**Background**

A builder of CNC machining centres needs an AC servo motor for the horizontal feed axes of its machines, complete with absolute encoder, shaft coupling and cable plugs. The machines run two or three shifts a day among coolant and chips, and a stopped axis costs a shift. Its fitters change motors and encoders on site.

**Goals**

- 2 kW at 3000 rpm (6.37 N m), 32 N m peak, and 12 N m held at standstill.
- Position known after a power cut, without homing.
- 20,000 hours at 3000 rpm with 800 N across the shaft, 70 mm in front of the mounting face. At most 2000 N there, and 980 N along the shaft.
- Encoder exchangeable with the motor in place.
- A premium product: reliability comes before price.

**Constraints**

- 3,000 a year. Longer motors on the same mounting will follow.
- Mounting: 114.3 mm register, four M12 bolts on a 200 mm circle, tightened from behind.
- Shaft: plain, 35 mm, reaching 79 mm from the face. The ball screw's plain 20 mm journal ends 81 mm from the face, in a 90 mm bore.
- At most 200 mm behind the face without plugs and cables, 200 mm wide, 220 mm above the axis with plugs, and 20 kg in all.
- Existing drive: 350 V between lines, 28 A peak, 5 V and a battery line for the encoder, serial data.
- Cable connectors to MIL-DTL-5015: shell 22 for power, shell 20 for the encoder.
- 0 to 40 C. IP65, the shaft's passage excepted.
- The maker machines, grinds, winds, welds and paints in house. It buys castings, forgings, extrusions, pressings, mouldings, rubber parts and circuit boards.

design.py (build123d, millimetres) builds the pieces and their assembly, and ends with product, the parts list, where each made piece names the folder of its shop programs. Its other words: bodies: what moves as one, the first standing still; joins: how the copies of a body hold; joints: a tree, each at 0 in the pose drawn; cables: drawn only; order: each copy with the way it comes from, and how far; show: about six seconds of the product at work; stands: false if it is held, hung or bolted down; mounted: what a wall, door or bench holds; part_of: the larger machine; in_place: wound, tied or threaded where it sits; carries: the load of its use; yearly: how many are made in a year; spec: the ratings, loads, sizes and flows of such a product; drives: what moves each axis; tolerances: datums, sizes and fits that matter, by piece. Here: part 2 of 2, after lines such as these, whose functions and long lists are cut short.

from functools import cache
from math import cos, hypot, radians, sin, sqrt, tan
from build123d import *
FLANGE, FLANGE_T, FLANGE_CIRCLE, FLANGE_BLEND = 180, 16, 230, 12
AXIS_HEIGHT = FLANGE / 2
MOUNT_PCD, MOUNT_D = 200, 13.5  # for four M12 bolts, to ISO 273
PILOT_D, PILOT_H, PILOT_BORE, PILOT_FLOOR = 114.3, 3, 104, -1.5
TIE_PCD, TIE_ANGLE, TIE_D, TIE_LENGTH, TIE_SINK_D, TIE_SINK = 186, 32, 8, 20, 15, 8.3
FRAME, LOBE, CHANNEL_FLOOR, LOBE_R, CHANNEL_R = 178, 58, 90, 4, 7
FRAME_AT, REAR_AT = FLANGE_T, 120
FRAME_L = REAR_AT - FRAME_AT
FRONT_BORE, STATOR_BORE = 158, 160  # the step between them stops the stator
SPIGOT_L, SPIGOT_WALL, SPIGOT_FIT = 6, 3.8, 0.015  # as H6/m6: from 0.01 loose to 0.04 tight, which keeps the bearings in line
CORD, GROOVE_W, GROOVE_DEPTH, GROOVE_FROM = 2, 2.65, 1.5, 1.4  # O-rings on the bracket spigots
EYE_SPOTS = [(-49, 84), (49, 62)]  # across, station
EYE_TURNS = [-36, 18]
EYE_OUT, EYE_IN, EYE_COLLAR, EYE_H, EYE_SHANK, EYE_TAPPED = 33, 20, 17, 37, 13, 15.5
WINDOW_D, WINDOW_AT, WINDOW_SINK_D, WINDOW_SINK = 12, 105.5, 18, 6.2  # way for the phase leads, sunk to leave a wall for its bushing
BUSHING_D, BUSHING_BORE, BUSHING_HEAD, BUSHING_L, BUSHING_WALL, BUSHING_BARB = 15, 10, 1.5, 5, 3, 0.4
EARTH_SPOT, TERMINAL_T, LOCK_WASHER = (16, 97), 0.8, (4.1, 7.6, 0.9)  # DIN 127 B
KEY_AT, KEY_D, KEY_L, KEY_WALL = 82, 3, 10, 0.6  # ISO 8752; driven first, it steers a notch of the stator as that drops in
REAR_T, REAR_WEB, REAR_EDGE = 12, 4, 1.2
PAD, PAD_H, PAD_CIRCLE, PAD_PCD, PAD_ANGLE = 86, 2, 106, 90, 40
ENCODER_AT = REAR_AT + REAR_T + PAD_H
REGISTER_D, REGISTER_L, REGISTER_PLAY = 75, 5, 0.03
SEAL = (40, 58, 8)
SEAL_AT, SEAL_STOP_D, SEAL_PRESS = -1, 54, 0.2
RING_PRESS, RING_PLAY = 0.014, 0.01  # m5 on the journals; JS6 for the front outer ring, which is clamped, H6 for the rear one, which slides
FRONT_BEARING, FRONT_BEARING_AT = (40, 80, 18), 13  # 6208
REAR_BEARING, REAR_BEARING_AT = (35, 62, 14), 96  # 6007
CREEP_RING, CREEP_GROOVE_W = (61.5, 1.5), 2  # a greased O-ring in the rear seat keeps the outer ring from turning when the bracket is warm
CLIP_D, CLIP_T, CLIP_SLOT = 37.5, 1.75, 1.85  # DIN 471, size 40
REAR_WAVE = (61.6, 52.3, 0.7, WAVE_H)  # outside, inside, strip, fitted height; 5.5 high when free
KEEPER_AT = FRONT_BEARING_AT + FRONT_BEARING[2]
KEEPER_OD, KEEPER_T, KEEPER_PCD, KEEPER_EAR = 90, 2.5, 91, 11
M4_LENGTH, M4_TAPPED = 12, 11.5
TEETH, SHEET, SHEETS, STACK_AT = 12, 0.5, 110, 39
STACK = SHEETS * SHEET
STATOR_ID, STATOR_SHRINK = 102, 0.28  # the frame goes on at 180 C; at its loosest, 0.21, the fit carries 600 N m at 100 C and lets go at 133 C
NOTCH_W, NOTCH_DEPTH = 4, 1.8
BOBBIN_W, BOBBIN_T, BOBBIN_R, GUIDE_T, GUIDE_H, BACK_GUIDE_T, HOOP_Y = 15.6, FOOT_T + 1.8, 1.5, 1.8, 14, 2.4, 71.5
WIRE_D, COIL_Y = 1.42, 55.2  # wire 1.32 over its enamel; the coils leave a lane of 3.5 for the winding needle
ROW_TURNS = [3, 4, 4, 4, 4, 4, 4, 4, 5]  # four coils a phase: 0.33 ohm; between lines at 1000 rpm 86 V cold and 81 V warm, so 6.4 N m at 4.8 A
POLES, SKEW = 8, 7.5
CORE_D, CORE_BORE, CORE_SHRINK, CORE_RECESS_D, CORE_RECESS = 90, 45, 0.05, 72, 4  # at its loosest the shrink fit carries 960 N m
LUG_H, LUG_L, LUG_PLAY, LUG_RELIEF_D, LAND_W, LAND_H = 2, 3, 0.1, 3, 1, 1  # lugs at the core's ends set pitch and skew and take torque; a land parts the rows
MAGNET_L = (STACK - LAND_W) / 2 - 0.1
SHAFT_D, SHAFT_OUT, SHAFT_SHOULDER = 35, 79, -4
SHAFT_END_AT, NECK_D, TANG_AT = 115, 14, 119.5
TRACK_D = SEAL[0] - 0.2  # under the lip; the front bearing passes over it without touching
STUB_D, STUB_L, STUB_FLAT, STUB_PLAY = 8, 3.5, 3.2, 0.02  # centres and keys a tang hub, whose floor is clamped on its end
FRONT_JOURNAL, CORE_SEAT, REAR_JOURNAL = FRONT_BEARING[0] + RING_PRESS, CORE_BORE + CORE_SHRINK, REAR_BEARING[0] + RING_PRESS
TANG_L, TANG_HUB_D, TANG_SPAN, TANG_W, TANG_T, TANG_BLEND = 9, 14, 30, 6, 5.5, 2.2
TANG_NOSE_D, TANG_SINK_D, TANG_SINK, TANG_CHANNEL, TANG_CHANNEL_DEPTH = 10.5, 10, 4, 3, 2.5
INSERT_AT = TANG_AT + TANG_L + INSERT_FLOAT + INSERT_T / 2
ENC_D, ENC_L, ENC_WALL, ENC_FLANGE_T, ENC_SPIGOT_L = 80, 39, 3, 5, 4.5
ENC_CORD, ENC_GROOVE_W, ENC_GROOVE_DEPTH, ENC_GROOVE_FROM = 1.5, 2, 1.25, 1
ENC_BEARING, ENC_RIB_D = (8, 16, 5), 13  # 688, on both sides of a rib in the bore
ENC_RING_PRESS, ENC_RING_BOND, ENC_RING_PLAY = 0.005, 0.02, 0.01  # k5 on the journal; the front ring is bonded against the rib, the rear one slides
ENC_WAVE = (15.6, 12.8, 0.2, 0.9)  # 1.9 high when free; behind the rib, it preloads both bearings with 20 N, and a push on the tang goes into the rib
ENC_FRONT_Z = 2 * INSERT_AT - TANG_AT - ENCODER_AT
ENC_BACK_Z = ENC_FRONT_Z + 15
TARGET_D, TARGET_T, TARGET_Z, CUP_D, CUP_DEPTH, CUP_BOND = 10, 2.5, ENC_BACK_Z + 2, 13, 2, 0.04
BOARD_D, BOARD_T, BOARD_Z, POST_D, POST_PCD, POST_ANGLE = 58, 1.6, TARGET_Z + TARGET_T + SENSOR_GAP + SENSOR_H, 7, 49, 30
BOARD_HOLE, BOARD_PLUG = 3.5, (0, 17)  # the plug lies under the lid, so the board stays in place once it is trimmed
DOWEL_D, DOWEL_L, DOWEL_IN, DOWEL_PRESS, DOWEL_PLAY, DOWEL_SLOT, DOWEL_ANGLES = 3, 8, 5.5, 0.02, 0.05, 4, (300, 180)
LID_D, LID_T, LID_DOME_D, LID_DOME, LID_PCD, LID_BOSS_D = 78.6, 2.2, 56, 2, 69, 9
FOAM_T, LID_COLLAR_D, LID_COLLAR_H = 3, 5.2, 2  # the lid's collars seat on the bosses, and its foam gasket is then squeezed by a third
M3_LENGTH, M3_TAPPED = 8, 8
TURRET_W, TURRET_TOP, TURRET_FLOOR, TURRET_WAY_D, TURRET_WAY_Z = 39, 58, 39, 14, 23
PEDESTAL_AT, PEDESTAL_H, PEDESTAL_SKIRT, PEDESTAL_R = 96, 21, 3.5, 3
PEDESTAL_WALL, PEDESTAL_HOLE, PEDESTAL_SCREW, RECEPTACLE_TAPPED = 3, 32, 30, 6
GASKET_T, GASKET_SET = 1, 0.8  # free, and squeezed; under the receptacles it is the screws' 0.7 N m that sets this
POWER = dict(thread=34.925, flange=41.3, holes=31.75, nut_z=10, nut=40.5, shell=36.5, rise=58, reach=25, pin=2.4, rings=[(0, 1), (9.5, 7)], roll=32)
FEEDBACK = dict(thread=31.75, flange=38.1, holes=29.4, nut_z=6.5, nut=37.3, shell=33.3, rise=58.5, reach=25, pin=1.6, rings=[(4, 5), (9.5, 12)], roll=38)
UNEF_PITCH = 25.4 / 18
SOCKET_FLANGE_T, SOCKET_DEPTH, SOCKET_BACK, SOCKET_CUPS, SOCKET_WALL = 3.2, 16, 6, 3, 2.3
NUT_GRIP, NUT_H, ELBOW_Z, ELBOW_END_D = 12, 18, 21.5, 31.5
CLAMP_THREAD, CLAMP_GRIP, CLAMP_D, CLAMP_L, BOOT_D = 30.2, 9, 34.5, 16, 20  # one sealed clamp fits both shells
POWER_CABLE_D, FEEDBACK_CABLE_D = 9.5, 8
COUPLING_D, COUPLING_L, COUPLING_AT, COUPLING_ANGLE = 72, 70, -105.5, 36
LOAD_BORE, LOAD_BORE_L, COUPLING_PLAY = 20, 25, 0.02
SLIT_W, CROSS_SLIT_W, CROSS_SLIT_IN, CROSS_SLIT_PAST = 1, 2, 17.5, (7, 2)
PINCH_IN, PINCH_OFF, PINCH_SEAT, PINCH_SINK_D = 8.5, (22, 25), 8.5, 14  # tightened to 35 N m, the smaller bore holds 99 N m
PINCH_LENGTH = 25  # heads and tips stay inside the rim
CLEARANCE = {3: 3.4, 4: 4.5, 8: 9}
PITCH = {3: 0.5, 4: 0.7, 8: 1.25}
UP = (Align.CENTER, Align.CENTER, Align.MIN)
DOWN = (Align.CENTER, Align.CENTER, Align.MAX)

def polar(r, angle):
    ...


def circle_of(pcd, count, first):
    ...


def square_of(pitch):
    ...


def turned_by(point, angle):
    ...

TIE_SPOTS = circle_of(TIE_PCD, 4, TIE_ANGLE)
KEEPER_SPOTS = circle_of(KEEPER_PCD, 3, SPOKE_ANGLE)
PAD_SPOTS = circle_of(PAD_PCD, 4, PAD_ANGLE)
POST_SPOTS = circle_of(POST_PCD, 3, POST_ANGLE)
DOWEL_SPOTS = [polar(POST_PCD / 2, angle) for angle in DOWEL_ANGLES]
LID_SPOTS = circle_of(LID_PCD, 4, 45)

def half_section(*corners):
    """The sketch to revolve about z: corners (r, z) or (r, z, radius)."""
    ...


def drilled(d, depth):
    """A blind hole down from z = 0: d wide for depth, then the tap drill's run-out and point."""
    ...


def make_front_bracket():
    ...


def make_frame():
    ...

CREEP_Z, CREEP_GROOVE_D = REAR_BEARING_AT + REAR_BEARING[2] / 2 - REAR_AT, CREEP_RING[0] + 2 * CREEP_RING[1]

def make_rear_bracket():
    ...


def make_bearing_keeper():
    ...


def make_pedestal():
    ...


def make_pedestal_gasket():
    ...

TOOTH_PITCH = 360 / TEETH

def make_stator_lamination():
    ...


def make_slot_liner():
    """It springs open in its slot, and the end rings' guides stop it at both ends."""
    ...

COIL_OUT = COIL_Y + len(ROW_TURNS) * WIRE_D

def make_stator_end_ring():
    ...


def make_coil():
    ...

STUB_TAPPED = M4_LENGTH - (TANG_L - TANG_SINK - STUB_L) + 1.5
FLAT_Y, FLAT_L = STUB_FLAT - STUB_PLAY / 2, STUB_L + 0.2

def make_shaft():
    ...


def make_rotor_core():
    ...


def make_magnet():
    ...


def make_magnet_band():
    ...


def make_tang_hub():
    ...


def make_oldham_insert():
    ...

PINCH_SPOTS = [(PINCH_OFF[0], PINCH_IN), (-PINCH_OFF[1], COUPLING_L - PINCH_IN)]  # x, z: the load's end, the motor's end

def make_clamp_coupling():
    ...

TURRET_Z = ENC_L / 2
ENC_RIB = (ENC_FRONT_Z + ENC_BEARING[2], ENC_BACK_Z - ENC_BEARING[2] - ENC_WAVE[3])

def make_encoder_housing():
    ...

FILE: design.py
def encoder_shaft_corners():
    """From the stub, over the journal, into the magnet's cup."""
    stub, journal, shoulder, cup, seat = (d / 2 for d in (STUB_D - STUB_PLAY, ENC_BEARING[0] + ENC_RING_PRESS, TANG_NOSE_D, CUP_D, TARGET_D + CUP_BOND))
    start, end = ENC_FRONT_Z - STUB_L, TARGET_Z + CUP_DEPTH
    return [(stub - 0.3, start), (stub, start + 0.3), (stub, ENC_FRONT_Z + 0.2), (journal, ENC_FRONT_Z + 0.5), (journal, ENC_BACK_Z), (shoulder, ENC_BACK_Z),
            (shoulder, ENC_BACK_Z + 0.8), (cup, ENC_BACK_Z + 0.8), (cup, end), (seat + 0.3, end), (seat, end - 0.3), (seat, TARGET_Z)]


def make_encoder_shaft():
    corners = encoder_shaft_corners()
    with BuildPart() as shaft:
        revolve(half_section((0, corners[0][1]), *corners, (0, corners[-1][1])), Axis.Z)
        with Locations(Location((0, 0, corners[0][1]), (180, 0, 0))):
            add(drilled(4, STUB_TAPPED), mode=Mode.SUBTRACT)
        with Locations((0, FLAT_Y + STUB_D / 2, corners[0][1])):
            Box(STUB_D, STUB_D, FLAT_L, align=UP, mode=Mode.SUBTRACT)
    return shaft.part


def make_encoder_magnet():
    with BuildPart() as magnet:
        Cylinder(TARGET_D / 2, TARGET_T, align=UP)
        chamfer(magnet.edges().filter_by(GeomType.CIRCLE), 0.25)
    return magnet.part


# The board lies face down. A hole on one dowel centres its sensor, and a slot on the other clocks it.
BOARD_DOWELS = [(-x, y) for x, y in DOWEL_SPOTS]
DOWEL_SLOT_ANGLE = 270 - sum(DOWEL_ANGLES) / 2


def make_encoder_board():
    with BuildPart() as board:
        with BuildSketch():
            Circle(BOARD_D / 2)
            with Locations(POST_SPOTS):
                Circle(BOARD_HOLE / 2, mode=Mode.SUBTRACT)
            with Locations(BOARD_DOWELS[0]):
                Circle((DOWEL_D + DOWEL_PLAY) / 2, mode=Mode.SUBTRACT)
            with Locations(BOARD_DOWELS[1]):
                SlotOverall(DOWEL_SLOT, DOWEL_D + DOWEL_PLAY, DOWEL_SLOT_ANGLE, mode=Mode.SUBTRACT)
        extrude(amount=BOARD_T)
    return board.part


def make_encoder_lid():
    r, dome = LID_D / 2, LID_DOME_D / 2
    with BuildPart() as lid:
        revolve(half_section((0, LID_DOME), (dome - 2.9, LID_DOME, 1), (dome - 0.9, 0, 3), (r, 0), (r, LID_T, 0.8), (dome, LID_T, 1),
                             (dome - 2, LID_T + LID_DOME, 3), (0, LID_T + LID_DOME)), Axis.Z)
        with Locations(LID_SPOTS):
            Cylinder(LID_COLLAR_D / 2, LID_COLLAR_H, align=DOWN)
            Hole(CLEARANCE[3] / 2)
    return lid.part


def make_lid_gasket():
    """It passes inside each screw."""
    r, notch, width = LID_D / 2 - 0.3, LID_COLLAR_D / 2 + 0.1, 3.6
    with BuildPart() as gasket:
        with BuildSketch() as flat:
            Circle(r)
            Circle(r - width, mode=Mode.SUBTRACT)
            with Locations(LID_SPOTS):
                Circle(notch + width)
            Circle(r, mode=Mode.INTERSECT)
            with PolarLocations(LID_PCD / 2 + width, len(LID_SPOTS), 45):
                SlotCenterToCenter(2 * width, 2 * notch, mode=Mode.SUBTRACT)
            corners = [v for v in flat.vertices() if min(abs(Vector(v).length - edge) for edge in (r, r - width)) < 0.01 and abs(v.Y) > 1]
            fillet(corners, 1)
        extrude(amount=FOAM_T)
    return gasket.part


# ---------------------------------------------------------------- bought parts

def make_cap_screw(d, length):
    head, key = {4: (7, 3), 8: (13, 6)}[d]
    tip = 0.55 * PITCH[d]
    with BuildPart() as screw:
        revolve(half_section((0, -length), (d / 2 - tip, -length), (d / 2, tip - length), (d / 2, 0), (head / 2, 0), (head / 2, 0.9 * d), (head / 2 - 0.09 * d, d),
                             (0, d)), Axis.Z)
        with BuildSketch(Plane.XY.offset(d)):
            RegularPolygon(key / 2, 6, major_radius=False)
        extrude(amount=-0.55 * d, mode=Mode.SUBTRACT)
    return screw.part


def make_pan_screw(d, length):
    head, high = {3: (5.6, 2.4), 4: (8, 3.1)}[d]
    tip = 0.7 * PITCH[d]
    with BuildPart() as screw:
        revolve(half_section((0, -length), (d / 2 - tip, -length), (d / 2, tip - length), (d / 2, 0), (head / 2, 0), (head / 2, high, 0.55 * high), (0, high)), Axis.Z)
        with BuildSketch(Plane.XY.offset(high)):
            Rectangle(d, 0.24 * d)
            Rectangle(0.24 * d, d)
        extrude(amount=-0.6 * high, mode=Mode.SUBTRACT)
    return screw.part


def ball_row(size):
    """The land of the inner ring, the circle that the balls run on, and their radius."""
    section = (size[1] - size[0]) / 2
    return size[0] / 2 + 0.3 * section, (size[0] + size[1]) / 4, 0.3 * section


def make_inner_ring(size):
    r, w, (race, pitch, ball) = size[0] / 2, size[2], ball_row(size)
    edge = 1 if w > 10 else 0.2
    with BuildPart() as ring:
        revolve(half_section((r, 0, edge), (race, 0), (race, w), (r, w, edge)), Axis.Z)
        with Locations((0, 0, w / 2)):
            Torus(pitch, ball + 0.04, mode=Mode.SUBTRACT)
    return ring.part


def make_outer_ring(size):
    r, w, (race, pitch, ball) = size[1] / 2, size[2], ball_row(size)
    land, back, edge = 2 * pitch - race, 0.05 * w, 1 if w > 10 else 0.2
    with BuildPart() as ring:
        revolve(half_section((race + 0.15, back), (land, back), (land, 0), (r, 0, edge), (r, w, edge), (land, w), (land, w - back), (race + 0.15, w - back)), Axis.Z)
        with Locations((0, 0, w / 2)):
            Torus(pitch, ball)
    return ring.part


def make_oil_seal():
    """The open side, with the garter spring, faces the machine at -z."""
    r, room, w = TRACK_D / 2, (SEAL[1] + SEAL_PRESS - TRACK_D) / 2, SEAL[2]
    case = [(0.93, 0), (1, 0.1), (1, 0.9), (0.93, 1), (0.76, 1), (0.72, 0.95), (0.72, 0.28)]
    lip = [(0.3, 0.28), (0.25, 0.42), (0.3, 0.56), (0.3, 0.76), (0.36, 0.8), (0.36, 0.88), (0.3, 0.95), (0.23, 0.95), (0, 0.72), (0.205, 0.28), (0.22, 0)]
    with BuildPart() as seal:
        revolve(half_section(*[(r + a * room, w - b * w) for a, b in case], *[(r + a * w, w - b * w) for a, b in lip]), Axis.Z)
        with Locations((0, 0, 0.34 * w)):
            Torus(r + 0.34 * w, 0.07 * w)
    return seal.part


def make_o_ring(bore, cord):
    with BuildPart() as ring:
        Torus((bore + cord) / 2, cord / 2)
    return ring.part


def make_circlip():
    inner, lug, width, gap, back = CLIP_D / 2, 6, 5, 5.6, 4.4
    across = (gap + width) / 2
    with BuildPart() as clip:
        with BuildSketch() as flat:
            with Locations((0, 0.2 * back)):
                Circle(inner + 0.8 * back)
            with Locations((-across, -0.6 * inner), (across, -0.6 * inner)):
                Rectangle(width, inner + lug, align=(Align.CENTER, Align.MAX))
            Circle(inner + lug, mode=Mode.INTERSECT)
            Circle(inner, mode=Mode.SUBTRACT)
            Rectangle(gap, inner + 2 * lug, align=(Align.CENTER, Align.MAX), mode=Mode.SUBTRACT)
            fillet(flat.vertices(), 0.6)
            with GridLocations(2 * across, 1, 2, 1), Locations((0, -inner - lug / 2 + 0.3)):
                Circle(2.5 / 2, mode=Mode.SUBTRACT)
        extrude(amount=CLIP_T)
    return clip.part


def make_wave_washer(outside, inside, strip, high):
    wave = (high - strip) / 2
    rims = [Edge.make_spline([(*polar(d / 2, a), wave + wave * cos(radians(3 * a))) for a in range(0, 360, 10)], periodic=True) for d in (inside, outside)]
    with BuildPart() as washer:
        extrude(Face.make_surface_from_curves(*rims), strip, dir=(0, 0, 1))
    return washer.part


def make_stator_pin():
    with BuildPart() as pin:
        Cylinder(KEY_D / 2, KEY_L, align=UP)
        chamfer(pin.edges().filter_by(GeomType.CIRCLE), KEY_WALL / 2)
        Hole(KEY_D / 2 - KEY_WALL)
        with Locations((0, -KEY_D / 2, 0)):
            Box(0.36, KEY_D, KEY_L, align=UP, mode=Mode.SUBTRACT)  # the slot lies in the line of the load
    return pin.part


def make_dowel():
    with BuildPart() as dowel:
        Cylinder(DOWEL_D / 2, DOWEL_L, align=UP)
        chamfer(dowel.edges().filter_by(GeomType.CIRCLE), 0.3)
    return dowel.part


def make_snap_bushing():
    """The outer face of the wall lies on z = 0; two fingers catch under it."""
    bore, r = BUSHING_BORE / 2, WINDOW_D / 2
    with BuildPart() as bushing:
        revolve(half_section((bore, BUSHING_HEAD, 0.8), (BUSHING_D / 2, BUSHING_HEAD, 0.8), (BUSHING_D / 2, 0), (r, 0), (r, 0.4 - BUSHING_L),
                             (r - 0.4, -BUSHING_L), (bore, -BUSHING_L, 0.5)), Axis.Z)
        barb = half_section((r - 0.5, -BUSHING_WALL), (r + BUSHING_BARB, -BUSHING_WALL), (r - 0.5, -BUSHING_L))
        for turn in (-20, 160):
            revolve(barb.rotate(Axis.Z, turn), Axis.Z, 40)
        with Locations((0, 0, -BUSHING_L)), GridLocations(1, 4.6, 1, 2):
            Box(BUSHING_D, 0.6, BUSHING_L - 0.3, align=UP, mode=Mode.SUBTRACT)
    return bushing.part


def make_lock_washer():
    bore, outside, thick = LOCK_WASHER
    with BuildPart() as washer:
        Cylinder(outside / 2, thick, align=UP)
        Hole(bore / 2)
        with Locations(Location((outside / 2, 0, thick / 2), (30, 0, 0))):
            Box(outside / 2, 0.3, 4 * thick, mode=Mode.SUBTRACT)
    return washer.part


def make_earth_terminal():
    with BuildPart() as terminal:
        with BuildSketch():
            Circle(8.5 / 2)
            Rectangle(7.6, 3.4, align=(Align.MIN, Align.CENTER))
            Circle(4.3 / 2, mode=Mode.SUBTRACT)
        extrude(amount=TERMINAL_T)
        with BuildSketch(Plane.YZ.offset(7)):
            with Locations((0, 2.2)):
                Circle(2.2)
                Circle(1.4, mode=Mode.SUBTRACT)
        extrude(amount=4.8)
    return terminal.part


def make_eyebolt():
    wire, collar = (EYE_OUT - EYE_IN) / 2, EYE_COLLAR / 2
    with BuildPart() as bolt:
        revolve(half_section((0, -EYE_SHANK), (3.3, -EYE_SHANK), (4, 0.7 - EYE_SHANK), (4, 0), (collar, 0), (collar - 0.3, 5, 1.5), (collar - 4, 7), (0, 7)), Axis.Z)
        with Locations(Location((0, 0, EYE_H - EYE_OUT / 2), (90, 0, 0))):
            Torus((EYE_OUT - wire) / 2, wire / 2)
    return bolt.part


def pin_spots(size):
    return [spot for r, count in size["rings"] for spot in circle_of(2 * r, count, 180)]


def make_receptacle(size):
    r, bore, top = size["thread"] / 2, size["thread"] / 2 - SOCKET_WALL, size["nut_z"] + NUT_GRIP
    floor = top - SOCKET_DEPTH
    with BuildPart() as receptacle:
        with BuildSketch():
            RectangleRounded(size["flange"], size["flange"], (size["flange"] - size["holes"]) / 2)
        extrude(amount=SOCKET_FLANGE_T - 0.8)
        with Locations(square_of(size["holes"])):
            Cylinder((size["flange"] - size["holes"]) / 2 - 0.1, SOCKET_FLANGE_T, align=UP)
            Hole(3.2 / 2)
        revolve(half_section((0, -SOCKET_BACK), (bore - 0.5, -SOCKET_BACK), (bore - 0.5, 0), (r, 0), (r, top - 0.8), (r - 0.8, top), (bore, top), (bore, floor),
                             (0, floor)), Axis.Z)
        with Locations((-bore, 0, floor)):
            Box(2, 2, SOCKET_DEPTH - 1, align=UP)  # key
        with Locations([(x, y, floor) for x, y in pin_spots(size)]):
            Cylinder(size["pin"] / 2, SOCKET_DEPTH - 3, align=UP)
        with Locations([(x, y, -SOCKET_BACK) for x, y in pin_spots(size)]):
            Cylinder(size["pin"] / 2 + 0.5, SOCKET_CUPS, align=DOWN)  # solder cups
    return receptacle.part


def make_receptacle_gasket(size):
    with BuildPart() as gasket:
        with BuildSketch():
            RectangleRounded(size["flange"], size["flange"], 3)
            Circle(size["thread"] / 2 - SOCKET_WALL, mode=Mode.SUBTRACT)
            with Locations(square_of(size["holes"])):
                Circle(3.2 / 2, mode=Mode.SUBTRACT)
        extrude(amount=GASKET_T)
    return gasket.part


def make_plug_nut(size):
    r, thread, mouth = size["nut"] / 2, size["thread"] / 2, NUT_GRIP + 2
    with BuildPart() as nut:
        revolve(half_section((thread, 0), (r - 0.9, 0), (r - 0.9, 10.5), (r - 2.3, 13.5, 2), (r - 2.3, 14.8), (r - 0.2, 15.5), (r - 0.2, NUT_H, 0.6),
                             (thread - 1.4, NUT_H), (thread - 1.4, mouth), (thread, mouth)), Axis.Z)
        knurl = [polar(r - 0.4 * (k % 2), 2.5 * k) for k in range(144)]
        for z, high in ((0.3, 4.2), (7, 3.3)):
            with BuildSketch(Plane.XY.offset(z)):
                Polygon(*knurl, align=None)
                Circle(r - 1.5, mode=Mode.SUBTRACT)
            extrude(amount=high)
    return nut.part


def elbow_body(size):
    r, end, rise = size["shell"] / 2, ELBOW_END_D / 2, size["rise"]
    bend = size["shell"] / 2 + 3.5
    stations = [(Plane((bend - bend * cos(a), 0, rise - bend + bend * sin(a)), (cos(a), 0, -sin(a)), (sin(a), 0, cos(a))), r + (end - r) * sin(a) ** 2)
                for a in map(radians, range(0, 91, 15))]
    shell = [plane * Face(Wire.make_circle(radius)) for plane, radius in stations]
    with BuildPart() as elbow:
        loft(shell)
        extrude(shell[0], ELBOW_Z - rise + bend)
        extrude(shell[-1], size["reach"] - bend)
    return elbow.part


def make_elbow_plug(size):
    thread, mouth = size["thread"] / 2, NUT_GRIP
    barrel, tip = thread - SOCKET_WALL - 0.1, mouth - SOCKET_DEPTH + 1
    with BuildPart() as plug:
        add(elbow_body(size))
        revolve(half_section((0, tip), (barrel, tip), (barrel, mouth), (thread - 0.7, mouth), (thread - 0.7, mouth + 2), (thread - 1.5, mouth + 2),
                             (thread - 1.5, ELBOW_Z), (0, ELBOW_Z)), Axis.Z)
        with Locations([(x, y, tip) for x, y in pin_spots(size)]):
            Cylinder(size["pin"] / 2 + 0.05, SOCKET_DEPTH - 3, align=UP, mode=Mode.SUBTRACT)
        with Locations((-barrel, 0, tip)):
            Box(2.2, 2.2, SOCKET_DEPTH - 1.5, align=UP, mode=Mode.SUBTRACT)  # keyway
        with Locations(Location((size["reach"], 0, size["rise"]), (0, 90, 0))):
            Cylinder(CLAMP_THREAD / 2, CLAMP_GRIP, align=UP)
            with Locations((0, 0, -5)):
                Cylinder(BOOT_D / 2 - 2, CLAMP_GRIP + 5, align=UP, mode=Mode.SUBTRACT)
    return plug.part


def make_cable_clamp():
    r, saddle = CLAMP_D / 2, CLAMP_L + 5
    with BuildPart() as clamp:
        revolve(half_section((0, 0), (r, 0), (r, CLAMP_L - 2), (r + 1, CLAMP_L - 2), (r + 1, CLAMP_L, 0.6), (BOOT_D / 2 + 2, CLAMP_L),
                             (BOOT_D / 2 + 2, saddle + 3.5), (0, saddle + 3.5)), Axis.Z)
        with BuildSketch():
            with PolarLocations(r, 8, 12):
                RectangleRounded(2, 1.8, 0.5)
        extrude(amount=CLAMP_L - 1)
        # two saddles, drawn onto the fixed lugs by a screw on each side
        for side in (-1, 1):
            with Locations(Location((side * 14.5, 0, saddle), (-90, 0, 0))):
                for y, high in ((-6.4, 6.5), (0, 5.3), (6.4, 6.5)):
                    with Locations((0, 0, y)):
                        Cylinder(4.3, high)
                        with Locations((-side * 4, 0, 0)):
                            Box(8, 6.8, high)
                with Locations((0, 0, 9.6)):
                    add(make_pan_screw(4, 25))
        Cylinder(BOOT_D / 2, 2 * saddle, align=UP, mode=Mode.SUBTRACT)
        Cylinder(CLAMP_THREAD / 2, CLAMP_GRIP + 1, align=UP, mode=Mode.SUBTRACT)
    return clamp.part


# Each boot's middle line from its clamp: along the shaft, across, up, and its diameter there
POWER_BOOT = [(0, 0, 0, BOOT_D), (12, 0, -2.5, BOOT_D - 0.5), (26, 2, -7, 19), (40, 7, -11.5, 16.5), (47, 13, -14, 15)]
FEEDBACK_BOOT = [(0, 0, 0, BOOT_D), (12, 0, 0.3, BOOT_D - 1), (26, 0, 1, 17), (37, 2, 2, 16), (44, 6, 2, 14.5)]
BOOT_FROM = CLAMP_L + 10
STRAP_SPOT, STRAP_YAW, STRAP_ROLL = (48, 8.7, 2), 35, 38  # a tie on the encoder's cable, just past its boot


def make_boot(line, cable_d):
    path = Edge.make_spline([p[:3] for p in line], tangents=[(1, 0, 0), Vector(line[-1][:3]) - Vector(line[-2][:3])])
    planes = [Plane(p[:3], z_dir=(way := path.tangent_at(Vector(p[:3]))), x_dir=Vector(0, 0, 1).cross(way)) for p in line]
    with BuildPart() as boot:
        loft([plane * Face(Wire.make_circle(p[3] / 2)) for plane, p in zip(planes, line)])
        extrude(planes[0] * Face(Wire.make_circle(BOOT_D / 2)), CLAMP_GRIP - BOOT_FROM)  # it bears on the plug's end and seals there
        fillet(boot.edges().filter_by(lambda e: (e.center(CenterOf.MASS) - planes[-1].origin).length < 0.5), 1.5)
        loft([plane * Face(Wire.make_circle(cable_d / 2 + 0.4)) for plane in (planes[0].offset(-1), *planes[1:-1], planes[-1].offset(1))], mode=Mode.SUBTRACT)
        extrude(planes[0] * Face(Wire.make_circle(cable_d / 2)), -BOOT_FROM, mode=Mode.SUBTRACT)  # the saddles squeeze this length onto the cable
    return boot.part


def make_cable_tie(d):
    with BuildPart() as tie:
        Cylinder(d / 2 + 1, 3.6)
        with Locations((0, d / 2 + 2.3, 0)):
            Box(5, 4.4, 5.6)
            Box(1.2, 7, 3.6, align=(Align.CENTER, Align.MIN, Align.CENTER))
        Hole(d / 2)
    return tie.part


# ---------------------------------------------------------------- places

def at(station, turn=0, spot=(0, 0), flip=False):
    """On the shaft's axis, or at a spot beside it; the piece's z points to the encoder, or to the load if flipped."""
    return Plane.YZ.location * Pos(0, AXIS_HEIGHT, 0) * Pos(*spot, station) * Rot(0, 0, turn) * Rot(0, 180 * flip, 0)


def world(station, spot=(0, 0)):
    return [round(v, 2) for v in (station, spot[0], AXIS_HEIGHT + spot[1])]


FRAME_TOP = AXIS_HEIGHT + FRAME / 2
RECESS_FLOOR = FRAME_TOP - GASKET_SET
POWER_SEAT = Pos(PEDESTAL_AT, 0, FRAME_TOP + PEDESTAL_H + GASKET_SET)
FEEDBACK_SEAT = Pos(ENCODER_AT + TURRET_Z, 0, AXIS_HEIGHT + TURRET_TOP + GASKET_SET)
EARTH_PLACE = Pos(EARTH_SPOT[1], EARTH_SPOT[0], RECESS_FLOOR) * Rot(0, 0, 245)
COUPLING_PLACE = at(COUPLING_AT, COUPLING_ANGLE)
TOOTH_TURNS = [k * TOOTH_PITCH for k in range(TEETH)]
STACK_MIDDLE, STACK_END = STACK_AT + STACK / 2, STACK_AT + STACK
LID_AT = ENCODER_AT + ENC_L + LID_COLLAR_H


def outlet(seat, size):
    return seat * Pos(size["reach"], 0, size["nut_z"] + size["rise"])


def clamp_place(seat, size):
    return outlet(seat, size) * Plane.YZ.location * Rot(0, 0, -size["roll"])


STRAP_PLACE = outlet(FEEDBACK_SEAT, FEEDBACK) * Pos(BOOT_FROM, 0, 0) * Pos(STRAP_SPOT) * Rot(0, 0, STRAP_YAW) * Plane.YZ.location * Rot(0, 0, STRAP_ROLL)

if __name__ == "__main__":
    lamination, liner, end_ring, coil, magnet = make_stator_lamination(), make_slot_liner(), make_stator_end_ring(), make_coil(), make_magnet()
    tang_hub, eyebolt, cable_clamp, dowel = make_tang_hub(), make_eyebolt(), make_cable_clamp(), make_dowel()
    small_inner, small_outer = make_inner_ring(ENC_BEARING), make_outer_ring(ENC_BEARING)
    tie_screw, m4_screw = make_cap_screw(TIE_D, TIE_LENGTH), make_cap_screw(4, M4_LENGTH)
    pinch_screw = make_cap_screw(8, PINCH_LENGTH)
    m3_screw, long_screw = make_pan_screw(3, M3_LENGTH), make_pan_screw(3, PEDESTAL_SCREW)
    small_places = [at(ENCODER_AT + ENC_FRONT_Z), at(ENCODER_AT + ENC_BACK_Z, flip=True)]
    tang_places = [at(TANG_AT), at(ENCODER_AT + ENC_FRONT_Z, 90, flip=True)]
    groove_middle = GROOVE_FROM + GROOVE_W / 2
    assembly = Compound(children=[
        at(FRAME_AT) * make_frame(),  # Frame-1
        at(0) * make_front_bracket(),  # Front bracket-1
        at(REAR_AT) * make_rear_bracket(),  # Rear bracket-1
        *[at(TIE_SINK, 0, spot, flip=True) * tie_screw for spot in TIE_SPOTS],  # Bracket screw, thread lock
        *[at(REAR_AT + REAR_T - TIE_SINK, 0, spot) * tie_screw for spot in TIE_SPOTS],  # Bracket screw, thread lock
        at(FRAME_AT + groove_middle) * make_o_ring(FRONT_BORE - 2 * GROOVE_DEPTH, CORD),  # Front O-ring-1
        at(REAR_AT - groove_middle) * make_o_ring(STATOR_BORE - 2 * GROOVE_DEPTH, CORD),  # Rear O-ring-1
        *[Pos(station, across, FRAME_TOP) * Rot(0, 0, turn) * eyebolt for (across, station), turn in zip(EYE_SPOTS, EYE_TURNS)],  # Eyebolt
        *[at(STACK_AT + k * SHEET) * lamination for k in range(SHEETS)],  # Stator lamination
        *[at(STACK_MIDDLE, turn) * liner for turn in TOOTH_TURNS],  # Slot liner
        *[at(station, flip=flip) * end_ring for station, flip in ((STACK_AT, True), (STACK_END, False))],  # Stator end ring
        *[at(STACK_MIDDLE, turn) * coil for turn in TOOTH_TURNS],  # Stator coil
        Pos(KEY_AT, 0, AXIS_HEIGHT + STATOR_BORE / 2 - NOTCH_DEPTH + 0.4) * make_stator_pin(),  # Stator pin-1
        Pos(WINDOW_AT, 0, FRAME_TOP - WINDOW_SINK) * make_snap_bushing(),  # Snap bushing-1
        at(0) * make_shaft(),  # Shaft-1
        at(STACK_AT) * make_rotor_core(),  # Rotor core-1
        *[at(STACK_MIDDLE - MAGNET_L / 2 + (row - 0.5) * (MAGNET_L + LAND_W), row * SKEW + k * 360 / POLES) * magnet for row in range(2) for k in range(POLES)],  # Rotor magnet
        at(STACK_AT + 2) * make_magnet_band(),  # Magnet band-1
        at(SEAL_AT) * make_oil_seal(),  # Oil seal-1
        at(FRONT_BEARING_AT - CLIP_T) * make_circlip(),  # Circlip-1
        at(FRONT_BEARING_AT) * make_inner_ring(FRONT_BEARING),  # Front bearing inner ring-1
        at(FRONT_BEARING_AT) * make_outer_ring(FRONT_BEARING),  # Front bearing outer ring-1
        at(KEEPER_AT) * make_bearing_keeper(),  # Bearing keeper-1
        *[at(KEEPER_AT + KEEPER_T, 0, spot) * m4_screw for spot in KEEPER_SPOTS],  # Cap screw, thread lock
        at(REAR_BEARING_AT) * make_inner_ring(REAR_BEARING),  # Rear bearing inner ring-1
        at(REAR_BEARING_AT) * make_outer_ring(REAR_BEARING),  # Rear bearing outer ring-1
        at(REAR_BEARING_AT + REAR_BEARING[2]) * make_wave_washer(*REAR_WAVE),  # Wave washer-1
        at(REAR_AT + CREEP_Z) * make_o_ring(*CREEP_RING),  # Bearing O-ring-1
        *[place * tang_hub for place in tang_places],  # Tang hub
        *[place * Pos(0, 0, TANG_L - TANG_SINK) * m4_screw for place in tang_places],  # Cap screw, thread lock
        at(INSERT_AT) * make_oldham_insert(),  # Oldham insert-1
        at(ENCODER_AT) * make_encoder_housing(),  # Encoder housing-1
        at(ENCODER_AT - ENC_GROOVE_FROM - ENC_GROOVE_W / 2) * make_o_ring(REGISTER_D - 2 * ENC_GROOVE_DEPTH, ENC_CORD),  # Encoder O-ring-1
        *[at(ENCODER_AT + ENC_FLANGE_T, 0, spot) * m4_screw for spot in PAD_SPOTS],  # Cap screw, thread lock
        *[place * small_inner for place in small_places],  # Encoder bearing inner ring
        *[place * small_outer for place in small_places],  # Encoder bearing outer ring
        at(ENCODER_AT + ENC_RIB[1]) * make_wave_washer(*ENC_WAVE),  # Encoder wave washer-1
        at(ENCODER_AT, 90) * make_encoder_shaft(),  # Encoder shaft-1
        at(ENCODER_AT + TARGET_Z) * make_encoder_magnet(),  # Encoder magnet-1
        *[at(ENCODER_AT + BOARD_Z - DOWEL_IN, 0, spot) * dowel for spot in DOWEL_SPOTS],  # Board dowel
        at(ENCODER_AT + BOARD_Z + BOARD_T, flip=True) * make_encoder_board(),  # Encoder board-1
        *[at(ENCODER_AT + BOARD_Z + BOARD_T, 0, spot) * m3_screw for spot in POST_SPOTS],  # Pan screw, thread lock
        at(ENCODER_AT + ENC_L) * make_lid_gasket(),  # Lid gasket-1
        at(LID_AT) * make_encoder_lid(),  # Encoder lid-1
        *[at(LID_AT + LID_T, 0, spot) * m3_screw for spot in LID_SPOTS],  # Pan screw, thread lock
        FEEDBACK_SEAT * Pos(0, 0, -GASKET_SET) * make_receptacle_gasket(FEEDBACK),  # Encoder receptacle gasket-1
        FEEDBACK_SEAT * make_receptacle(FEEDBACK),  # Encoder receptacle-1
        *[FEEDBACK_SEAT * Pos(x, y, SOCKET_FLANGE_T) * m3_screw for x, y in square_of(FEEDBACK["holes"])],  # Pan screw, thread lock
        EARTH_PLACE * make_earth_terminal(),  # Earth terminal-1
        EARTH_PLACE * Pos(0, 0, TERMINAL_T) * make_lock_washer(),  # Lock washer-1

        EARTH_PLACE * Pos(0, 0, TERMINAL_T + LOCK_WASHER[2]) * make_pan_screw(4, 8),  # Earth screw-1
        Pos(PEDESTAL_AT, 0, RECESS_FLOOR) * make_pedestal_gasket(),  # Pedestal gasket-1
        Pos(PEDESTAL_AT, 0, FRAME_TOP) * make_pedestal(),  # Pedestal-1
        POWER_SEAT * Pos(0, 0, -GASKET_SET) * make_receptacle_gasket(POWER),  # Power receptacle gasket-1
        POWER_SEAT * make_receptacle(POWER),  # Power receptacle-1
        *[POWER_SEAT * Pos(x, y, SOCKET_FLANGE_T) * long_screw for x, y in square_of(POWER["holes"])],  # Pedestal screw, thread lock
        POWER_SEAT * Pos(0, 0, POWER["nut_z"]) * make_elbow_plug(POWER),  # Power plug-1
        POWER_SEAT * Pos(0, 0, POWER["nut_z"]) * make_plug_nut(POWER),  # Power plug nut-1
        FEEDBACK_SEAT * Pos(0, 0, FEEDBACK["nut_z"]) * make_elbow_plug(FEEDBACK),  # Encoder plug-1
        FEEDBACK_SEAT * Pos(0, 0, FEEDBACK["nut_z"]) * make_plug_nut(FEEDBACK),  # Encoder plug nut-1
        *[clamp_place(*plug) * cable_clamp for plug in ((POWER_SEAT, POWER), (FEEDBACK_SEAT, FEEDBACK))],  # Cable clamp
        outlet(POWER_SEAT, POWER) * Pos(BOOT_FROM, 0, 0) * make_boot(POWER_BOOT, POWER_CABLE_D),  # Power boot-1
        outlet(FEEDBACK_SEAT, FEEDBACK) * Pos(BOOT_FROM, 0, 0) * make_boot(FEEDBACK_BOOT, FEEDBACK_CABLE_D),  # Encoder boot-1
        STRAP_PLACE * make_cable_tie(FEEDBACK_CABLE_D),  # Cable tie-1
        COUPLING_PLACE * make_clamp_coupling(),  # Clamp coupling-1
        *[COUPLING_PLACE * Location((x, PINCH_SEAT, z), (-90, 0, 0)) * pinch_screw for x, z in PINCH_SPOTS],  # Coupling screw, thread lock
    ])


# ---------------------------------------------------------------- wiring

def cable(d, finish, points):
    """A cable on the frame through points, smooth at each."""
    ways = [Vector(points[min(k + 1, len(points) - 1)]) - Vector(points[max(k - 1, 0)]) for k in range(len(points))]
    return {"d": d, "finish": finish, "through": [["frame", list(p), [round(v, 3) for v in way.normalized()]] for p, way in zip(points, ways)]}


def beside_tooth(tooth, across, out, station):
    return world(station, turned_by((across, out), tooth * TOOTH_PITCH))


def jumper(first, last, station, finish):
    """From one coil, out between its guides, taut round the backs of the end ring's guides and in to another; the varnish bonds it there."""
    back = COIL_OUT + BACK_GUIDE_T + 1.1
    lane = [beside_tooth(tooth, across, back, station) for tooth in range(first, last + 1) for across in (16, 6, -6, -16)][2:-2]
    return cable(1.8, finish, [beside_tooth(first, -1, COIL_OUT - 0.5, station), *lane, beside_tooth(last, 1, COIL_OUT - 0.5, station)])


def cup(seat, size, pin):
    return list(seat.position + Vector(*pin_spots(size)[pin], -SOCKET_BACK - SOCKET_CUPS))


def in_pedestal(points):
    return [[PEDESTAL_AT + along, across, FRAME_TOP + up] for along, across, up in points]


def boot_line(seat, size, line):
    start = outlet(seat, size).position
    return [list(start + Vector(x, 0, 0)) for x in (-5, CLAMP_L, BOOT_FROM - 2)] + [list(start + Vector(BOOT_FROM + x, y, z)) for x, y, z, _ in line]


COIL_END_AT = STACK_END + BOBBIN_T + ROW_TURNS[-2] * WIRE_D
LEAD_D = 2.6  # 1.5 mm2 in silicone, for the phases and the earth
# Loops of slack in the pedestal let the receptacle lift 30 for soldering: along, across, up
SIDE_LOOP = [(7.5, 9, 8), (5, 18, 7.5), (-3, 20.5, 8), (-7, 14, 7.5), (-2, 7.5, 6.5), (6, 3, 2.5), (9.2, 1.6, -3), (9.2, 1.6, -11)]
MIDDLE_LOOP = [(-3, -2.5, 9), (-8, -8, 4), (-6.5, -19, 2.5), (3, -20, 2.5), (8, -11, 2.5), (11, -3, 1.5), (11.6, 0, -3), (11.6, 0, -11)]
EARTH_LOOP = [(-8, -0.5, 2), (-13.5, -5, 3.5), (-16, 2, 5.5), (-13, 6, 7), (-9.5, 1.5, 9.5)]
# U, V, W: first tooth, sleeve, pin, loop
PHASES = [(-1, "red plastic", 5, SIDE_LOOP), (0, "white plastic", 0, MIDDLE_LOOP), (1, "black plastic", 4, [(x, -y, z) for x, y, z in SIDE_LOOP])]
LANES = [STACK_END + BOBBIN_T + 1 + 1.9 * k for k in range(3)]
phase_leads = [cable(LEAD_D, finish, [cup(POWER_SEAT, POWER, pin), *in_pedestal(loop), world(COIL_END_AT + 5.5, (-5 * tooth, COIL_OUT + 5)),
                                      *[beside_tooth(tooth, 14 * tooth, COIL_OUT + 1, COIL_END_AT + 7)] * abs(tooth),
                                      beside_tooth(tooth, 3 * tooth, COIL_OUT - 2, COIL_END_AT + 5), beside_tooth(tooth, 0, COIL_OUT - 4, COIL_END_AT - 0.5)])
               for tooth, finish, pin, loop in PHASES]
jumpers = [jumper(tooth + 3 * k, tooth + 3 * k + 3, lane, finish) for (tooth, finish, *_), lane in zip(PHASES, LANES) for k in range(3)]
star_point = [cable(1.8, "yellow plastic", [beside_tooth(tooth, 0, COIL_OUT - 4, COIL_END_AT - 0.5),
                                            beside_tooth(tooth, 5 * (tooth - 9), COIL_OUT - 4, COIL_END_AT + 4.5),
                                            beside_tooth(9, 5 * (9 - tooth), COIL_OUT - 4, COIL_END_AT + 4.5),
                                            beside_tooth(9, 9 - tooth, COIL_OUT - 4, COIL_END_AT - 0.5)]) for tooth in (8, 10)]
earth_lead = cable(LEAD_D, "green plastic", [*[list((EARTH_PLACE * Pos(x, 0, 2.2)).position) for x in (9, 12.5)], *in_pedestal(EARTH_LOOP), cup(POWER_SEAT, POWER, 1)])
# The encoder's leads drop past the board's rim to the plug on its back: distance from the pad, height over the axis
BOARD_LOOP = [(TURRET_WAY_Z, ENC_D / 2), (TURRET_WAY_Z + 1.5, 35), (BOARD_Z, 33), (BOARD_Z + 5, 31), (BOARD_Z + 6, 27), (BOARD_Z + 3.8, BOARD_PLUG[1] + 3)]
encoder_leads = [cable(1, finish, [cup(FEEDBACK_SEAT, FEEDBACK, k), *[world(ENCODER_AT + z, (1.25 * (k - 2), y)) for z, y in BOARD_LOOP]])
                 for k, finish in enumerate(("red plastic", "orange plastic", "black plastic", "white plastic", "blue plastic"))]
POWER_COIL = [(213, 30, 244), (221, 52, 226), (218, 64, 205), (214, 70, 172), (212, 55, 131), (218, 28, 117), (219, 5, 140), (221, -5, 171), (238, 14, 196),
              (256, 45, 192), (270, 80, 172), (274, 90, 140),
              (270, 80, 111), (266, 55, 100), (263, 33, 124), (268, 32, 160), (287, 48, 180), (322, 70, 163), (350, 73, 130), (344, 45, 116), (296, 10, 156),
              (255, -9, 197), (236, 14, 232), (217, 17, 252)]
FEEDBACK_COIL = [(266, 24, 212), (279, 52, 203), (278, 70, 179), (269, 75, 144), (260, 68, 115), (255, 45, 96), (253, 20, 115), (256, 12, 151), (262, 28, 186),
                 (256, 55, 203), (236, 80, 180), (205, 64, 141),
                 (195, 40, 110), (203, 12, 113), (215, -7, 133), (222, -16, 161), (233, -11, 189), (255, 20, 224), (255, 25, 252)]
machine_cables = [cable(POWER_CABLE_D, "#e8892b plastic", boot_line(POWER_SEAT, POWER, POWER_BOOT) + POWER_COIL),
                  cable(FEEDBACK_CABLE_D, "#3fae49 plastic",
                        boot_line(FEEDBACK_SEAT, FEEDBACK, FEEDBACK_BOOT) + [list((STRAP_PLACE * Pos(0, 0, 2)).position)] + FEEDBACK_COIL)]


# ---------------------------------------------------------------- product

def copies(name, first, last):
    return [f"{name}-{k}" for k in range(first, last + 1)]


def thread(male, d, pitch, z0, z1):
    return [{"male": male, "d": d, "pitch": pitch, "from": [0, 0, z0], "to": [0, 0, z1]}]


def bought(name, material, finish, grams, **more):
    return {"bought": name, "material": material, "finish": finish, "grams": grams, **more}


def made(name, material, finish, **more):
    return {name: {"folder": name.lower().replace(" ", "_"), "material": material, "finish": finish, **more}}


def connector(name, shell, size, olive, grams):
    """Receptacle, gasket and elbow plug of one shell size."""
    plug = f"sealed elbow plug {shell}S for MIL-DTL-5015 receptacles, IP65 when mated"
    return {f"{name} receptacle": bought(f"sealed box receptacle connector MS3102R{shell}P", "aluminium", "#26272a paint", 48,
                                         threads=thread(True, size["thread"], UNEF_PITCH, SOCKET_FLANGE_T + 2, size["nut_z"] + NUT_GRIP)),
            f"{name} receptacle gasket": bought(f"flange gasket for shell size {shell[:2]}", "rubber NBR", "black rubber", 1),
            f"{name} plug": bought(plug, "aluminium", olive, grams, threads=[{"male": True, "d": CLAMP_THREAD, "pitch": UNEF_PITCH,
                    "from": [size["reach"], 0, size["rise"]], "to": [size["reach"] + CLAMP_GRIP, 0, size["rise"]]}]),
            f"{name} plug nut": bought(plug, "aluminium", olive, 13, threads=thread(False, size["thread"], UNEF_PITCH, 0, NUT_GRIP + 2)),
            f"{name} boot": bought(f"rubber bushing with heat-shrink sleeve, for the {name.lower()} cable", "rubber", "#2b2b2e rubber", 14)}


def bearing(name, designation, inner, outer):
    return {f"{name} bearing {ring} ring": bought(designation, "bearing steel", "bright steel", grams) for ring, grams in (("inner", inner), ("outer", outer))}


def put(names, way, travel):
    return {"put": [names] if isinstance(names, str) else names, "from": way, "travel": travel}


def fit(d, z, size, **more):
    """A round face about the piece's axis, by a point on its underside."""
    return {"at": [0, -d / 2, z], "size": size, **more}


def stub_fit(z):
    return [fit(STUB_D - STUB_PLAY, z, "js7"), {"at": [0, FLAT_Y, z], "place": 0.02}]


FRONT, BACK, ABOVE = [-1, 0, 0], [1, 0, 0], [0, 0, 1]
BLACK = "#1d1e21 paint"
laminations, magnets = copies("Stator lamination", 1, SHEETS), copies("Rotor magnet", 1, 2 * POLES)
liners, end_rings, coils = copies("Slot liner", 1, TEETH), copies("Stator end ring", 1, 2), copies("Stator coil", 1, TEETH)
TIE_SCREW, PINCH_SCREW, CAP_SCREW, PAN_SCREW, LONG_SCREW = (
    f"{kind} screw, thread lock" for kind in ("Bracket", "Coupling", "Cap", "Pan", "Pedestal"))
pinch_screws = copies(PINCH_SCREW, 1, 2)
PINCH_WAY = [0, *polar(1, COUPLING_ANGLE + 90)]

product = {
    "name": "AC servo motor, 2 kW, 3000 rpm, with absolute encoder",
    "yearly": 3000,
    "part_of": "feed axis of a CNC machine",
    "stands": False,
    "mounted": ["Front bracket-1"],
    "pieces": {
        **made("Frame", "aluminium 6063-T6", BLACK),
        **made("Front bracket", "aluminium A356", "aluminium"),
        **made("Rear bracket", "aluminium A380", BLACK),
        **made("Pedestal", "aluminium A380", BLACK),
        **made("Pedestal gasket", "rubber NBR", "black rubber"),
        **made("Stator lamination", "electrical steel M400-50A", "steel"),
        **made("Slot liner", "PET, faced with aramid paper", "white plastic"),
        **made("Stator end ring", "PPS-GF40", "#e6dcb4 plastic"),
        **made("Shaft", "steel C45", "bright steel"),
        **made("Rotor core", "steel C45", "steel"),
        **made("Bearing keeper", "structural steel S355", "zinc steel"),
        **made("Tang hub", "free-cutting steel 11SMnPb30", "yellow zinc"),
        **made("Oldham insert", "acetal (POM)", "white plastic", flexible=True),  # its four spring fingers
        **made("Encoder housing", "aluminium A380", "#38383a paint"),
        **made("Encoder shaft", "stainless steel 303", "stainless steel"),
        **made("Encoder board", "FR4", "green"),
        **made("Encoder lid", "PBT-GF30", "black plastic"),
        **made("Lid gasket", "foam", "black rubber"),  # closed-cell nitrile sponge
        **made("Clamp coupling", "steel C45", "blackened steel"),
        "Stator coil": bought(f"enamelled copper winding wire 1.32, grade 2, class 200, {sum(ROW_TURNS)} turns", "copper", "copper", 80),
        "Rotor magnet": bought("NdFeB arc magnet N42SH, nickel-plated", "NdFeB", "nickel", 25),
        "Magnet band": bought("resin-impregnated glass yarn, banding cord", "glass yarn", "#d9d2a0 plastic", 15),
        "Encoder magnet": bought(f"SmCo disc magnet {TARGET_D} x {TARGET_T}, magnetised across its diameter", "SmCo", "nickel", 1.6),
        "Board dowel": {"bought": f"ISO2338 {DOWEL_D}x{DOWEL_L}"},
        **bearing("Front", "ball bearing 6208-2RS C3, 40 x 80 x 18", 115, 255),
        **bearing("Rear", "ball bearing 6007-2RS C3, 35 x 62 x 14", 52, 103),
        **bearing("Encoder", "ball bearing 688ZZ, 8 x 16 x 5", 1.2, 2.6),
        "Oil seal": bought("rotary shaft seal 40 x 58 x 8, type A, FKM", "rubber FKM", "black rubber", 24),
        "Circlip": bought("shaft circlip DIN 471 40 x 1.75, groove 37.5 x 1.85", "spring steel", "blackened spring steel", 6),
        "Wave washer": bought("wave spring washer for a 62 bearing, 61.6 x 52.3 x 0.7, free height 5.5, 120 N at 2.8", "spring steel", "bright steel", 4.6,
                              flexible=True),
        "Encoder wave washer": bought("wave spring washer for bearing 625, 15.6 x 12.8 x 0.2, 20 N", "spring steel", "bright steel", 0.1, flexible=True),
        "Front O-ring": {"bought": f"ORING {FRONT_BORE - 2 * GROOVE_DEPTH:g}x{CORD}", "material": "rubber NBR"},
        "Rear O-ring": {"bought": f"ORING {STATOR_BORE - 2 * GROOVE_DEPTH:g}x{CORD}", "material": "rubber NBR"},
        "Bearing O-ring": {"bought": "ORING {}x{}".format(*CREEP_RING), "material": "rubber FKM"},
        "Encoder O-ring": {"bought": f"ORING {REGISTER_D - 2 * ENC_GROOVE_DEPTH:g}x{ENC_CORD}", "material": "rubber NBR"},
        "Stator pin": bought(f"slotted spring pin ISO 8752 {KEY_D} x {KEY_L}, heavy duty, 6.32 kN", "spring steel", "oiled spring steel", 0.33, flexible=True),
        "Snap bushing": bought("nylon snap bushing (hard grommet) for a 12 mm hole, bore 10, 3 mm panel", "PA66", "black plastic", 0.3, flexible=True),
        TIE_SCREW: {"bought": f"ISO4762 M{TIE_D}x{TIE_LENGTH}", "finish": "blackened steel"},
        PINCH_SCREW: {"bought": f"ISO4762 M8x{PINCH_LENGTH}", "finish": "blackened steel"},
        CAP_SCREW: {"bought": f"ISO4762 M4x{M4_LENGTH}"},
        PAN_SCREW: {"bought": f"ISO7045 M3x{M3_LENGTH}"},
        LONG_SCREW: {"bought": f"ISO7045 M3x{PEDESTAL_SCREW}", "finish": "blackened steel"},
        "Earth screw": {"bought": "ISO7045 M4x8"},
        "Lock washer": bought("spring lock washer M4, DIN 127 B, 4.1 x 7.6 x 0.9", "zinc steel", "zinc steel", 0.2),
        "Earth terminal": bought("crimp ring terminal M4, bare, 1.5-2.5 mm2", "copper, tinned", "tin", 0.7),
        "Eyebolt": bought("lifting eye bolt M8, 80 kg", "forged steel C15E", "blackened steel", 34, threads=thread(True, 8, PITCH[8], -EYE_SHANK, 0)),
        **connector("Power", "22-23", POWER, "#5b5f42 paint", 95),
        **connector("Encoder", "20-29", FEEDBACK, "#4b5148 paint", 80),
        "Cable tie": bought("nylon cable tie 3.6 x 100, cut short", "PA66", "#19a862 plastic", 0.3, flexible=True),
        "Cable clamp": bought("sealed cable clamp for shells 20 and 22, 1-3/16-18 UNEF, IP65", "aluminium", "#53574a paint", 37, threads=thread(False, CLAMP_THREAD, UNEF_PITCH, 0, CLAMP_GRIP + 1)),
    },
    "bodies": {
        "frame": ["Frame-1"],
        "rotor": ["Shaft-1", "Rotor core-1", *magnets, "Magnet band-1", "Circlip-1", "Front bearing inner ring-1", "Rear bearing inner ring-1", "Clamp coupling-1",
                  *pinch_screws, *copies("Tang hub", 1, 2), *copies(CAP_SCREW, 4, 5), "Oldham insert-1", "Encoder shaft-1", "Encoder magnet-1",
                  *copies("Encoder bearing inner ring", 1, 2)],
    },
    "joints": [{"name": "shaft", "type": "hinge", "on": "frame", "moves": "rotor", "at": world(FRONT_BEARING_AT + FRONT_BEARING[2] / 2), "axis": BACK}],
    "drives": [{"joint": "shaft", "by": ["Stator coil-1", "Rotor core-1"], "rated": 6.37, "peak": 32, "speed": 18000, "brake": False}],
    "joins": [
        *[[a, b, "glue"] for a, b in zip(laminations, laminations[1:])],  # bonding varnish
        *[[sheet, "Frame-1", "press"] for sheet in laminations],  # shrunk in
        ["Stator pin-1", "Frame-1", "press"], ["Snap bushing-1", "Frame-1", "snap"],
        [end_rings[0], laminations[0], "glue"], [end_rings[1], laminations[-1], "glue"],  # on their pegs, before the coils are wound
        *[[ring, coil, "glue"] for ring in end_rings for coil in coils],
        *[[liner, laminations[SHEETS // 2], "glue"] for liner in liners],
        ["Rotor core-1", "Shaft-1", "press"],
        *[[magnet, "Rotor core-1", "glue"] for magnet in magnets],
        *[["Magnet band-1", magnet, "glue"] for magnet in magnets],  # by its own resin, cured
        ["Front bearing inner ring-1", "Shaft-1", "press"], ["Rear bearing inner ring-1", "Shaft-1", "press"],
        ["Circlip-1", "Shaft-1", "snap"],
        ["Oil seal-1", "Front bracket-1", "press"],
        ["Encoder bearing outer ring-1", "Encoder housing-1", "glue"],  # retaining compound
        *[[dowel, "Encoder housing-1", "press"] for dowel in copies("Board dowel", 1, 2)],
        *[[f"Encoder bearing inner ring-{k}", "Encoder shaft-1", "press"] for k in (1, 2)],
        ["Encoder magnet-1", "Encoder shaft-1", "glue"],
        ["Power boot-1", "Cable clamp-1", "clamp"], ["Encoder boot-1", "Cable clamp-2", "clamp"],
        ["Clamp coupling-1", "Shaft-1", "clamp"],
    ],
    # Supply: the 400 V class drive in the machine's cabinet gives three phases through the orange cable and the power receptacle (size 12 contacts, 23 A lasting):
    # at 3000 rpm the motor takes 280 V at most at its rated 4.8 A, and 315 V at its peak of 25 A. Leads U, V and W go to the coils of teeth 11, 0 and 1;
    # jumpers put four coils in series, and the phases meet on tooth 9. The earth lead is screwed to bare metal of the frame.
    # The drive also gives the encoder 5 V at 0.15 A and a 3.6 V backup line (about 10 uA), and reads angle, turns and the encoder's temperature over RS-485,
    # through the green cable, the encoder receptacle and five leads to the board's J1. There is no brake; the stop button acts on the drive, which also holds
    "cables": [*phase_leads, *jumpers, *star_point, earth_lead, *encoder_leads, *machine_cables],
    "order": [
        put("Frame-1", ABOVE, 10), put("Stator pin-1", ABOVE, 15),
        {"group": "stator", "steps": [
            *[put(sheet, BACK, 5) for sheet in laminations],
            put(liners, BACK, 70), put(end_rings[0], FRONT, 10), put(end_rings[1], BACK, 10), {"put": coils, "in_place": "wound"}]},
        put("@stator", BACK, 100), put("Snap bushing-1", ABOVE, 15),
        {"group": "front", "steps": [
            put("Front bracket-1", FRONT, 10), put(["Front bearing outer ring-1", "Front bearing inner ring-1"], BACK, 25), put("Bearing keeper-1", BACK, 10),
            put(copies(CAP_SCREW, 1, 3), BACK, 20),
            {"group": "rotor", "steps": [
                # the shrinking jig holds the stub's flat square to the first magnet's bed; the magnets are magnetised once they are banded
                put("Shaft-1", BACK, 10), put("Rotor core-1", BACK, 90),
                *[put(magnet, [0, *polar(1, k // POLES * SKEW + k * 360 / POLES)], 15) for k, magnet in enumerate(magnets)],
                {"put": ["Magnet band-1"], "in_place": "wound"}, put(["Rear bearing inner ring-1", "Rear bearing outer ring-1"], BACK, 35)]},
            put("@rotor", BACK, 125), put("Circlip-1", FRONT, 100), put("Oil seal-1", FRONT, 95), put("Front O-ring-1", BACK, 115)]},
        put("@front", FRONT, 130), put(copies(TIE_SCREW, 1, 4), FRONT, 35),
        {"group": "rear", "steps": [put("Rear bracket-1", BACK, 10), put("Wave washer-1", FRONT, 25), put("Bearing O-ring-1", FRONT, 15),
                                    put("Rear O-ring-1", FRONT, 30)]},
        put("@rear", BACK, 40), put(copies(TIE_SCREW, 5, 8), BACK, 35),
        put("Earth terminal-1", ABOVE, 10), put("Lock washer-1", ABOVE, 10), put("Earth screw-1", ABOVE, 15),
        put("Pedestal gasket-1", ABOVE, 10), put("Pedestal-1", ABOVE, 15),
        put("Power receptacle gasket-1", ABOVE, 10), put("Power receptacle-1", ABOVE, 20), put(copies(LONG_SCREW, 1, 4), ABOVE, 40),
        put("Tang hub-1", BACK, 20), put(f"{CAP_SCREW}-4", BACK, 25), put("Oldham insert-1", BACK, 15),
        {"group": "encoder", "steps": [
            put("Encoder housing-1", BACK, 10), put(copies("Board dowel", 1, 2), BACK, 20), put("Encoder wave washer-1", BACK, 30),
            {"group": "spindle", "steps": [put("Encoder shaft-1", BACK, 10), put(["Encoder bearing outer ring-2", "Encoder bearing inner ring-2"], FRONT, 25)]},
            put("@spindle", BACK, 45), put(["Encoder bearing outer ring-1", "Encoder bearing inner ring-1"], FRONT, 20),
            put("Tang hub-2", FRONT, 15), put(f"{CAP_SCREW}-5", FRONT, 25), put("Encoder magnet-1", BACK, 20),
            put("Encoder receptacle gasket-1", ABOVE, 10), put("Encoder receptacle-1", ABOVE, 20), put(copies(PAN_SCREW, 8, 11), ABOVE, 30),
            put("Encoder board-1", BACK, 20), put(copies(PAN_SCREW, 1, 3), BACK, 25), put("Lid gasket-1", BACK, 10), put("Encoder lid-1", BACK, 10),
            put(copies(PAN_SCREW, 4, 7), BACK, 15),
            put("Encoder O-ring-1", FRONT, 15)]},
        # On the bench the encoder stores its error table, and its zero along its tang. Half a turn is two whole electrical cycles, so any encoder fits any motor
        # either way round; the last degree is measured with direct current in the winding, and stored too.
        put("@encoder", BACK, 20), put(copies(CAP_SCREW, 6, 9), BACK, 55), put(copies("Eyebolt", 1, 2), ABOVE, 20),
        *[step for k, name in ((2, "Encoder"), (1, "Power")) for step in (put([f"{name} plug-1", f"{name} plug nut-1"], ABOVE, 25),
                put(f"Cable clamp-{k}", BACK, 15), put(f"{name} boot-1", BACK, 25))],
        {"put": ["Cable tie-1"], "in_place": "tied"},
        put("Clamp coupling-1", FRONT, 50), put(pinch_screws, PINCH_WAY, 50),
    ],
    "show": [{"move": {"shaft": 180}, "seconds": 1}, {"move": {"shaft": 90}, "seconds": 0.8}, {"move": {"shaft": 1170}, "seconds": 2.4, "steady": True},
             {"move": {"shaft": 0}, "seconds": 1.8}],
    # the most that the shaft may bear across it; under 880 N at the coupling's middle the bearings last 20,000 hours at 3000 rpm
    "carries": [{"on": ["Clamp coupling-1"], "newtons": 2000}],
    "tolerances": {
        "Shaft": {"general": "ISO 2768-mK", "features": [
            fit(SHAFT_D, -SHAFT_OUT / 2, [0, 0.01], ra=0.8), fit(TRACK_D, SEAL_AT + 3, "h8", ra=0.4), fit(FRONT_JOURNAL, FRONT_BEARING_AT + 8, "js5", ra=0.4),
            fit(CORE_SEAT, STACK_MIDDLE, "js5", ra=0.4), fit(REAR_JOURNAL, REAR_BEARING_AT + 8, "js5", ra=0.4), *stub_fit(TANG_AT + STUB_L / 2)]},
        "Rotor core": {"features": [fit(CORE_BORE, STACK / 2, "JS7"), fit(CORE_D, STACK / 4, "js8")]},
        "Tang hub": {"features": [fit(STUB_D, STUB_L / 2, "H7"), {"at": [0, STUB_FLAT, STUB_L - 1], "place": 0.02},
                                  *[{"at": [TANG_SPAN / 2 - 3, side * TANG_W / 2, TANG_L - 3], "place": 0.02} for side in (-1, 1)]]},
        "Encoder shaft": {"features": [fit(ENC_BEARING[0] + ENC_RING_PRESS, ENC_BACK_Z - 2, "js5", ra=0.4), *stub_fit(ENC_FRONT_Z - STUB_L / 2),
                                       fit(TARGET_D + CUP_BOND, TARGET_Z + 1, "H8", position=0.03)]},
        "Encoder housing": {"features": [fit(ENC_BEARING[1] + ENC_RING_BOND, ENC_FRONT_Z + 3, "JS6"), fit(ENC_BEARING[1] + ENC_RING_PLAY, ENC_BACK_Z - 3, "JS6"),
                                         fit(REGISTER_D - REGISTER_PLAY, -ENC_GROOVE_FROM / 2, "js7", position=0.03),
                                         *[{"at": [*spot, BOARD_Z - 3], "size": "JS7", "position": 0.08} for spot in DOWEL_SPOTS]]},
        "Front bracket": {"features": [fit(PILOT_D, -PILOT_H / 3, [-0.025, 0], position=0.04), fit(SEAL[1], SEAL_AT + 4, "H8"),
                                       fit(FRONT_BEARING[1], FRONT_BEARING_AT + 8, "JS6", ra=0.8, position=0.02),
                                       fit(FRONT_BORE + SPIGOT_FIT, FLANGE_T + GROOVE_FROM / 2, "js6", position=0.025)]},
        "Rear bracket": {"features": [fit(REAR_BEARING[1] + RING_PLAY, CREEP_Z - 4, "JS6", ra=0.8, position=0.02),
                                      fit(STATOR_BORE + SPIGOT_FIT, -GROOVE_FROM / 2, "js6", position=0.025),
                                      fit(REGISTER_D, REAR_T + PAD_H - REGISTER_L / 2, "H7", position=0.05)]},
        "Frame": {"features": [fit(STATOR_BORE, FRAME_L / 2, "JS6"), fit(FRONT_BORE, SPIGOT_L, "JS6", position=0.02)]},
        "Stator lamination": {"features": [{"at": [*polar((STATOR_BORE + STATOR_SHRINK) / 2, TOOTH_PITCH / 2), SHEET / 2], "size": [-0.06, 0.06]}]},
        "Clamp coupling": {"features": [fit(LOAD_BORE, CROSS_SLIT_IN + 4, "H7", position=0.02), fit(SHAFT_D + COUPLING_PLAY, COUPLING_L / 2, "JS7")]},
    },
    "spec": {
        "grams": 16700,  # an estimate: 14.7 kg for the motor, and 2.0 kg for coupling and plugs
        "volts": 280, "watts": 2000, "rpm": 3000, "celsius": [0, 40],
        "ip": 65,  # with the plugs mated, without the shaft's passage
        "ambient": 70,  # the air round the encoder's board
        "mates": [["Front bracket-1", f"PCD {MOUNT_PCD}"]],
        "loads": [{"joint": "shaft", "newton_metres": 32}, {"on": "Shaft-1", "newtons": 980, "way": BACK, "at": world(-SHAFT_OUT)}],
    },
}
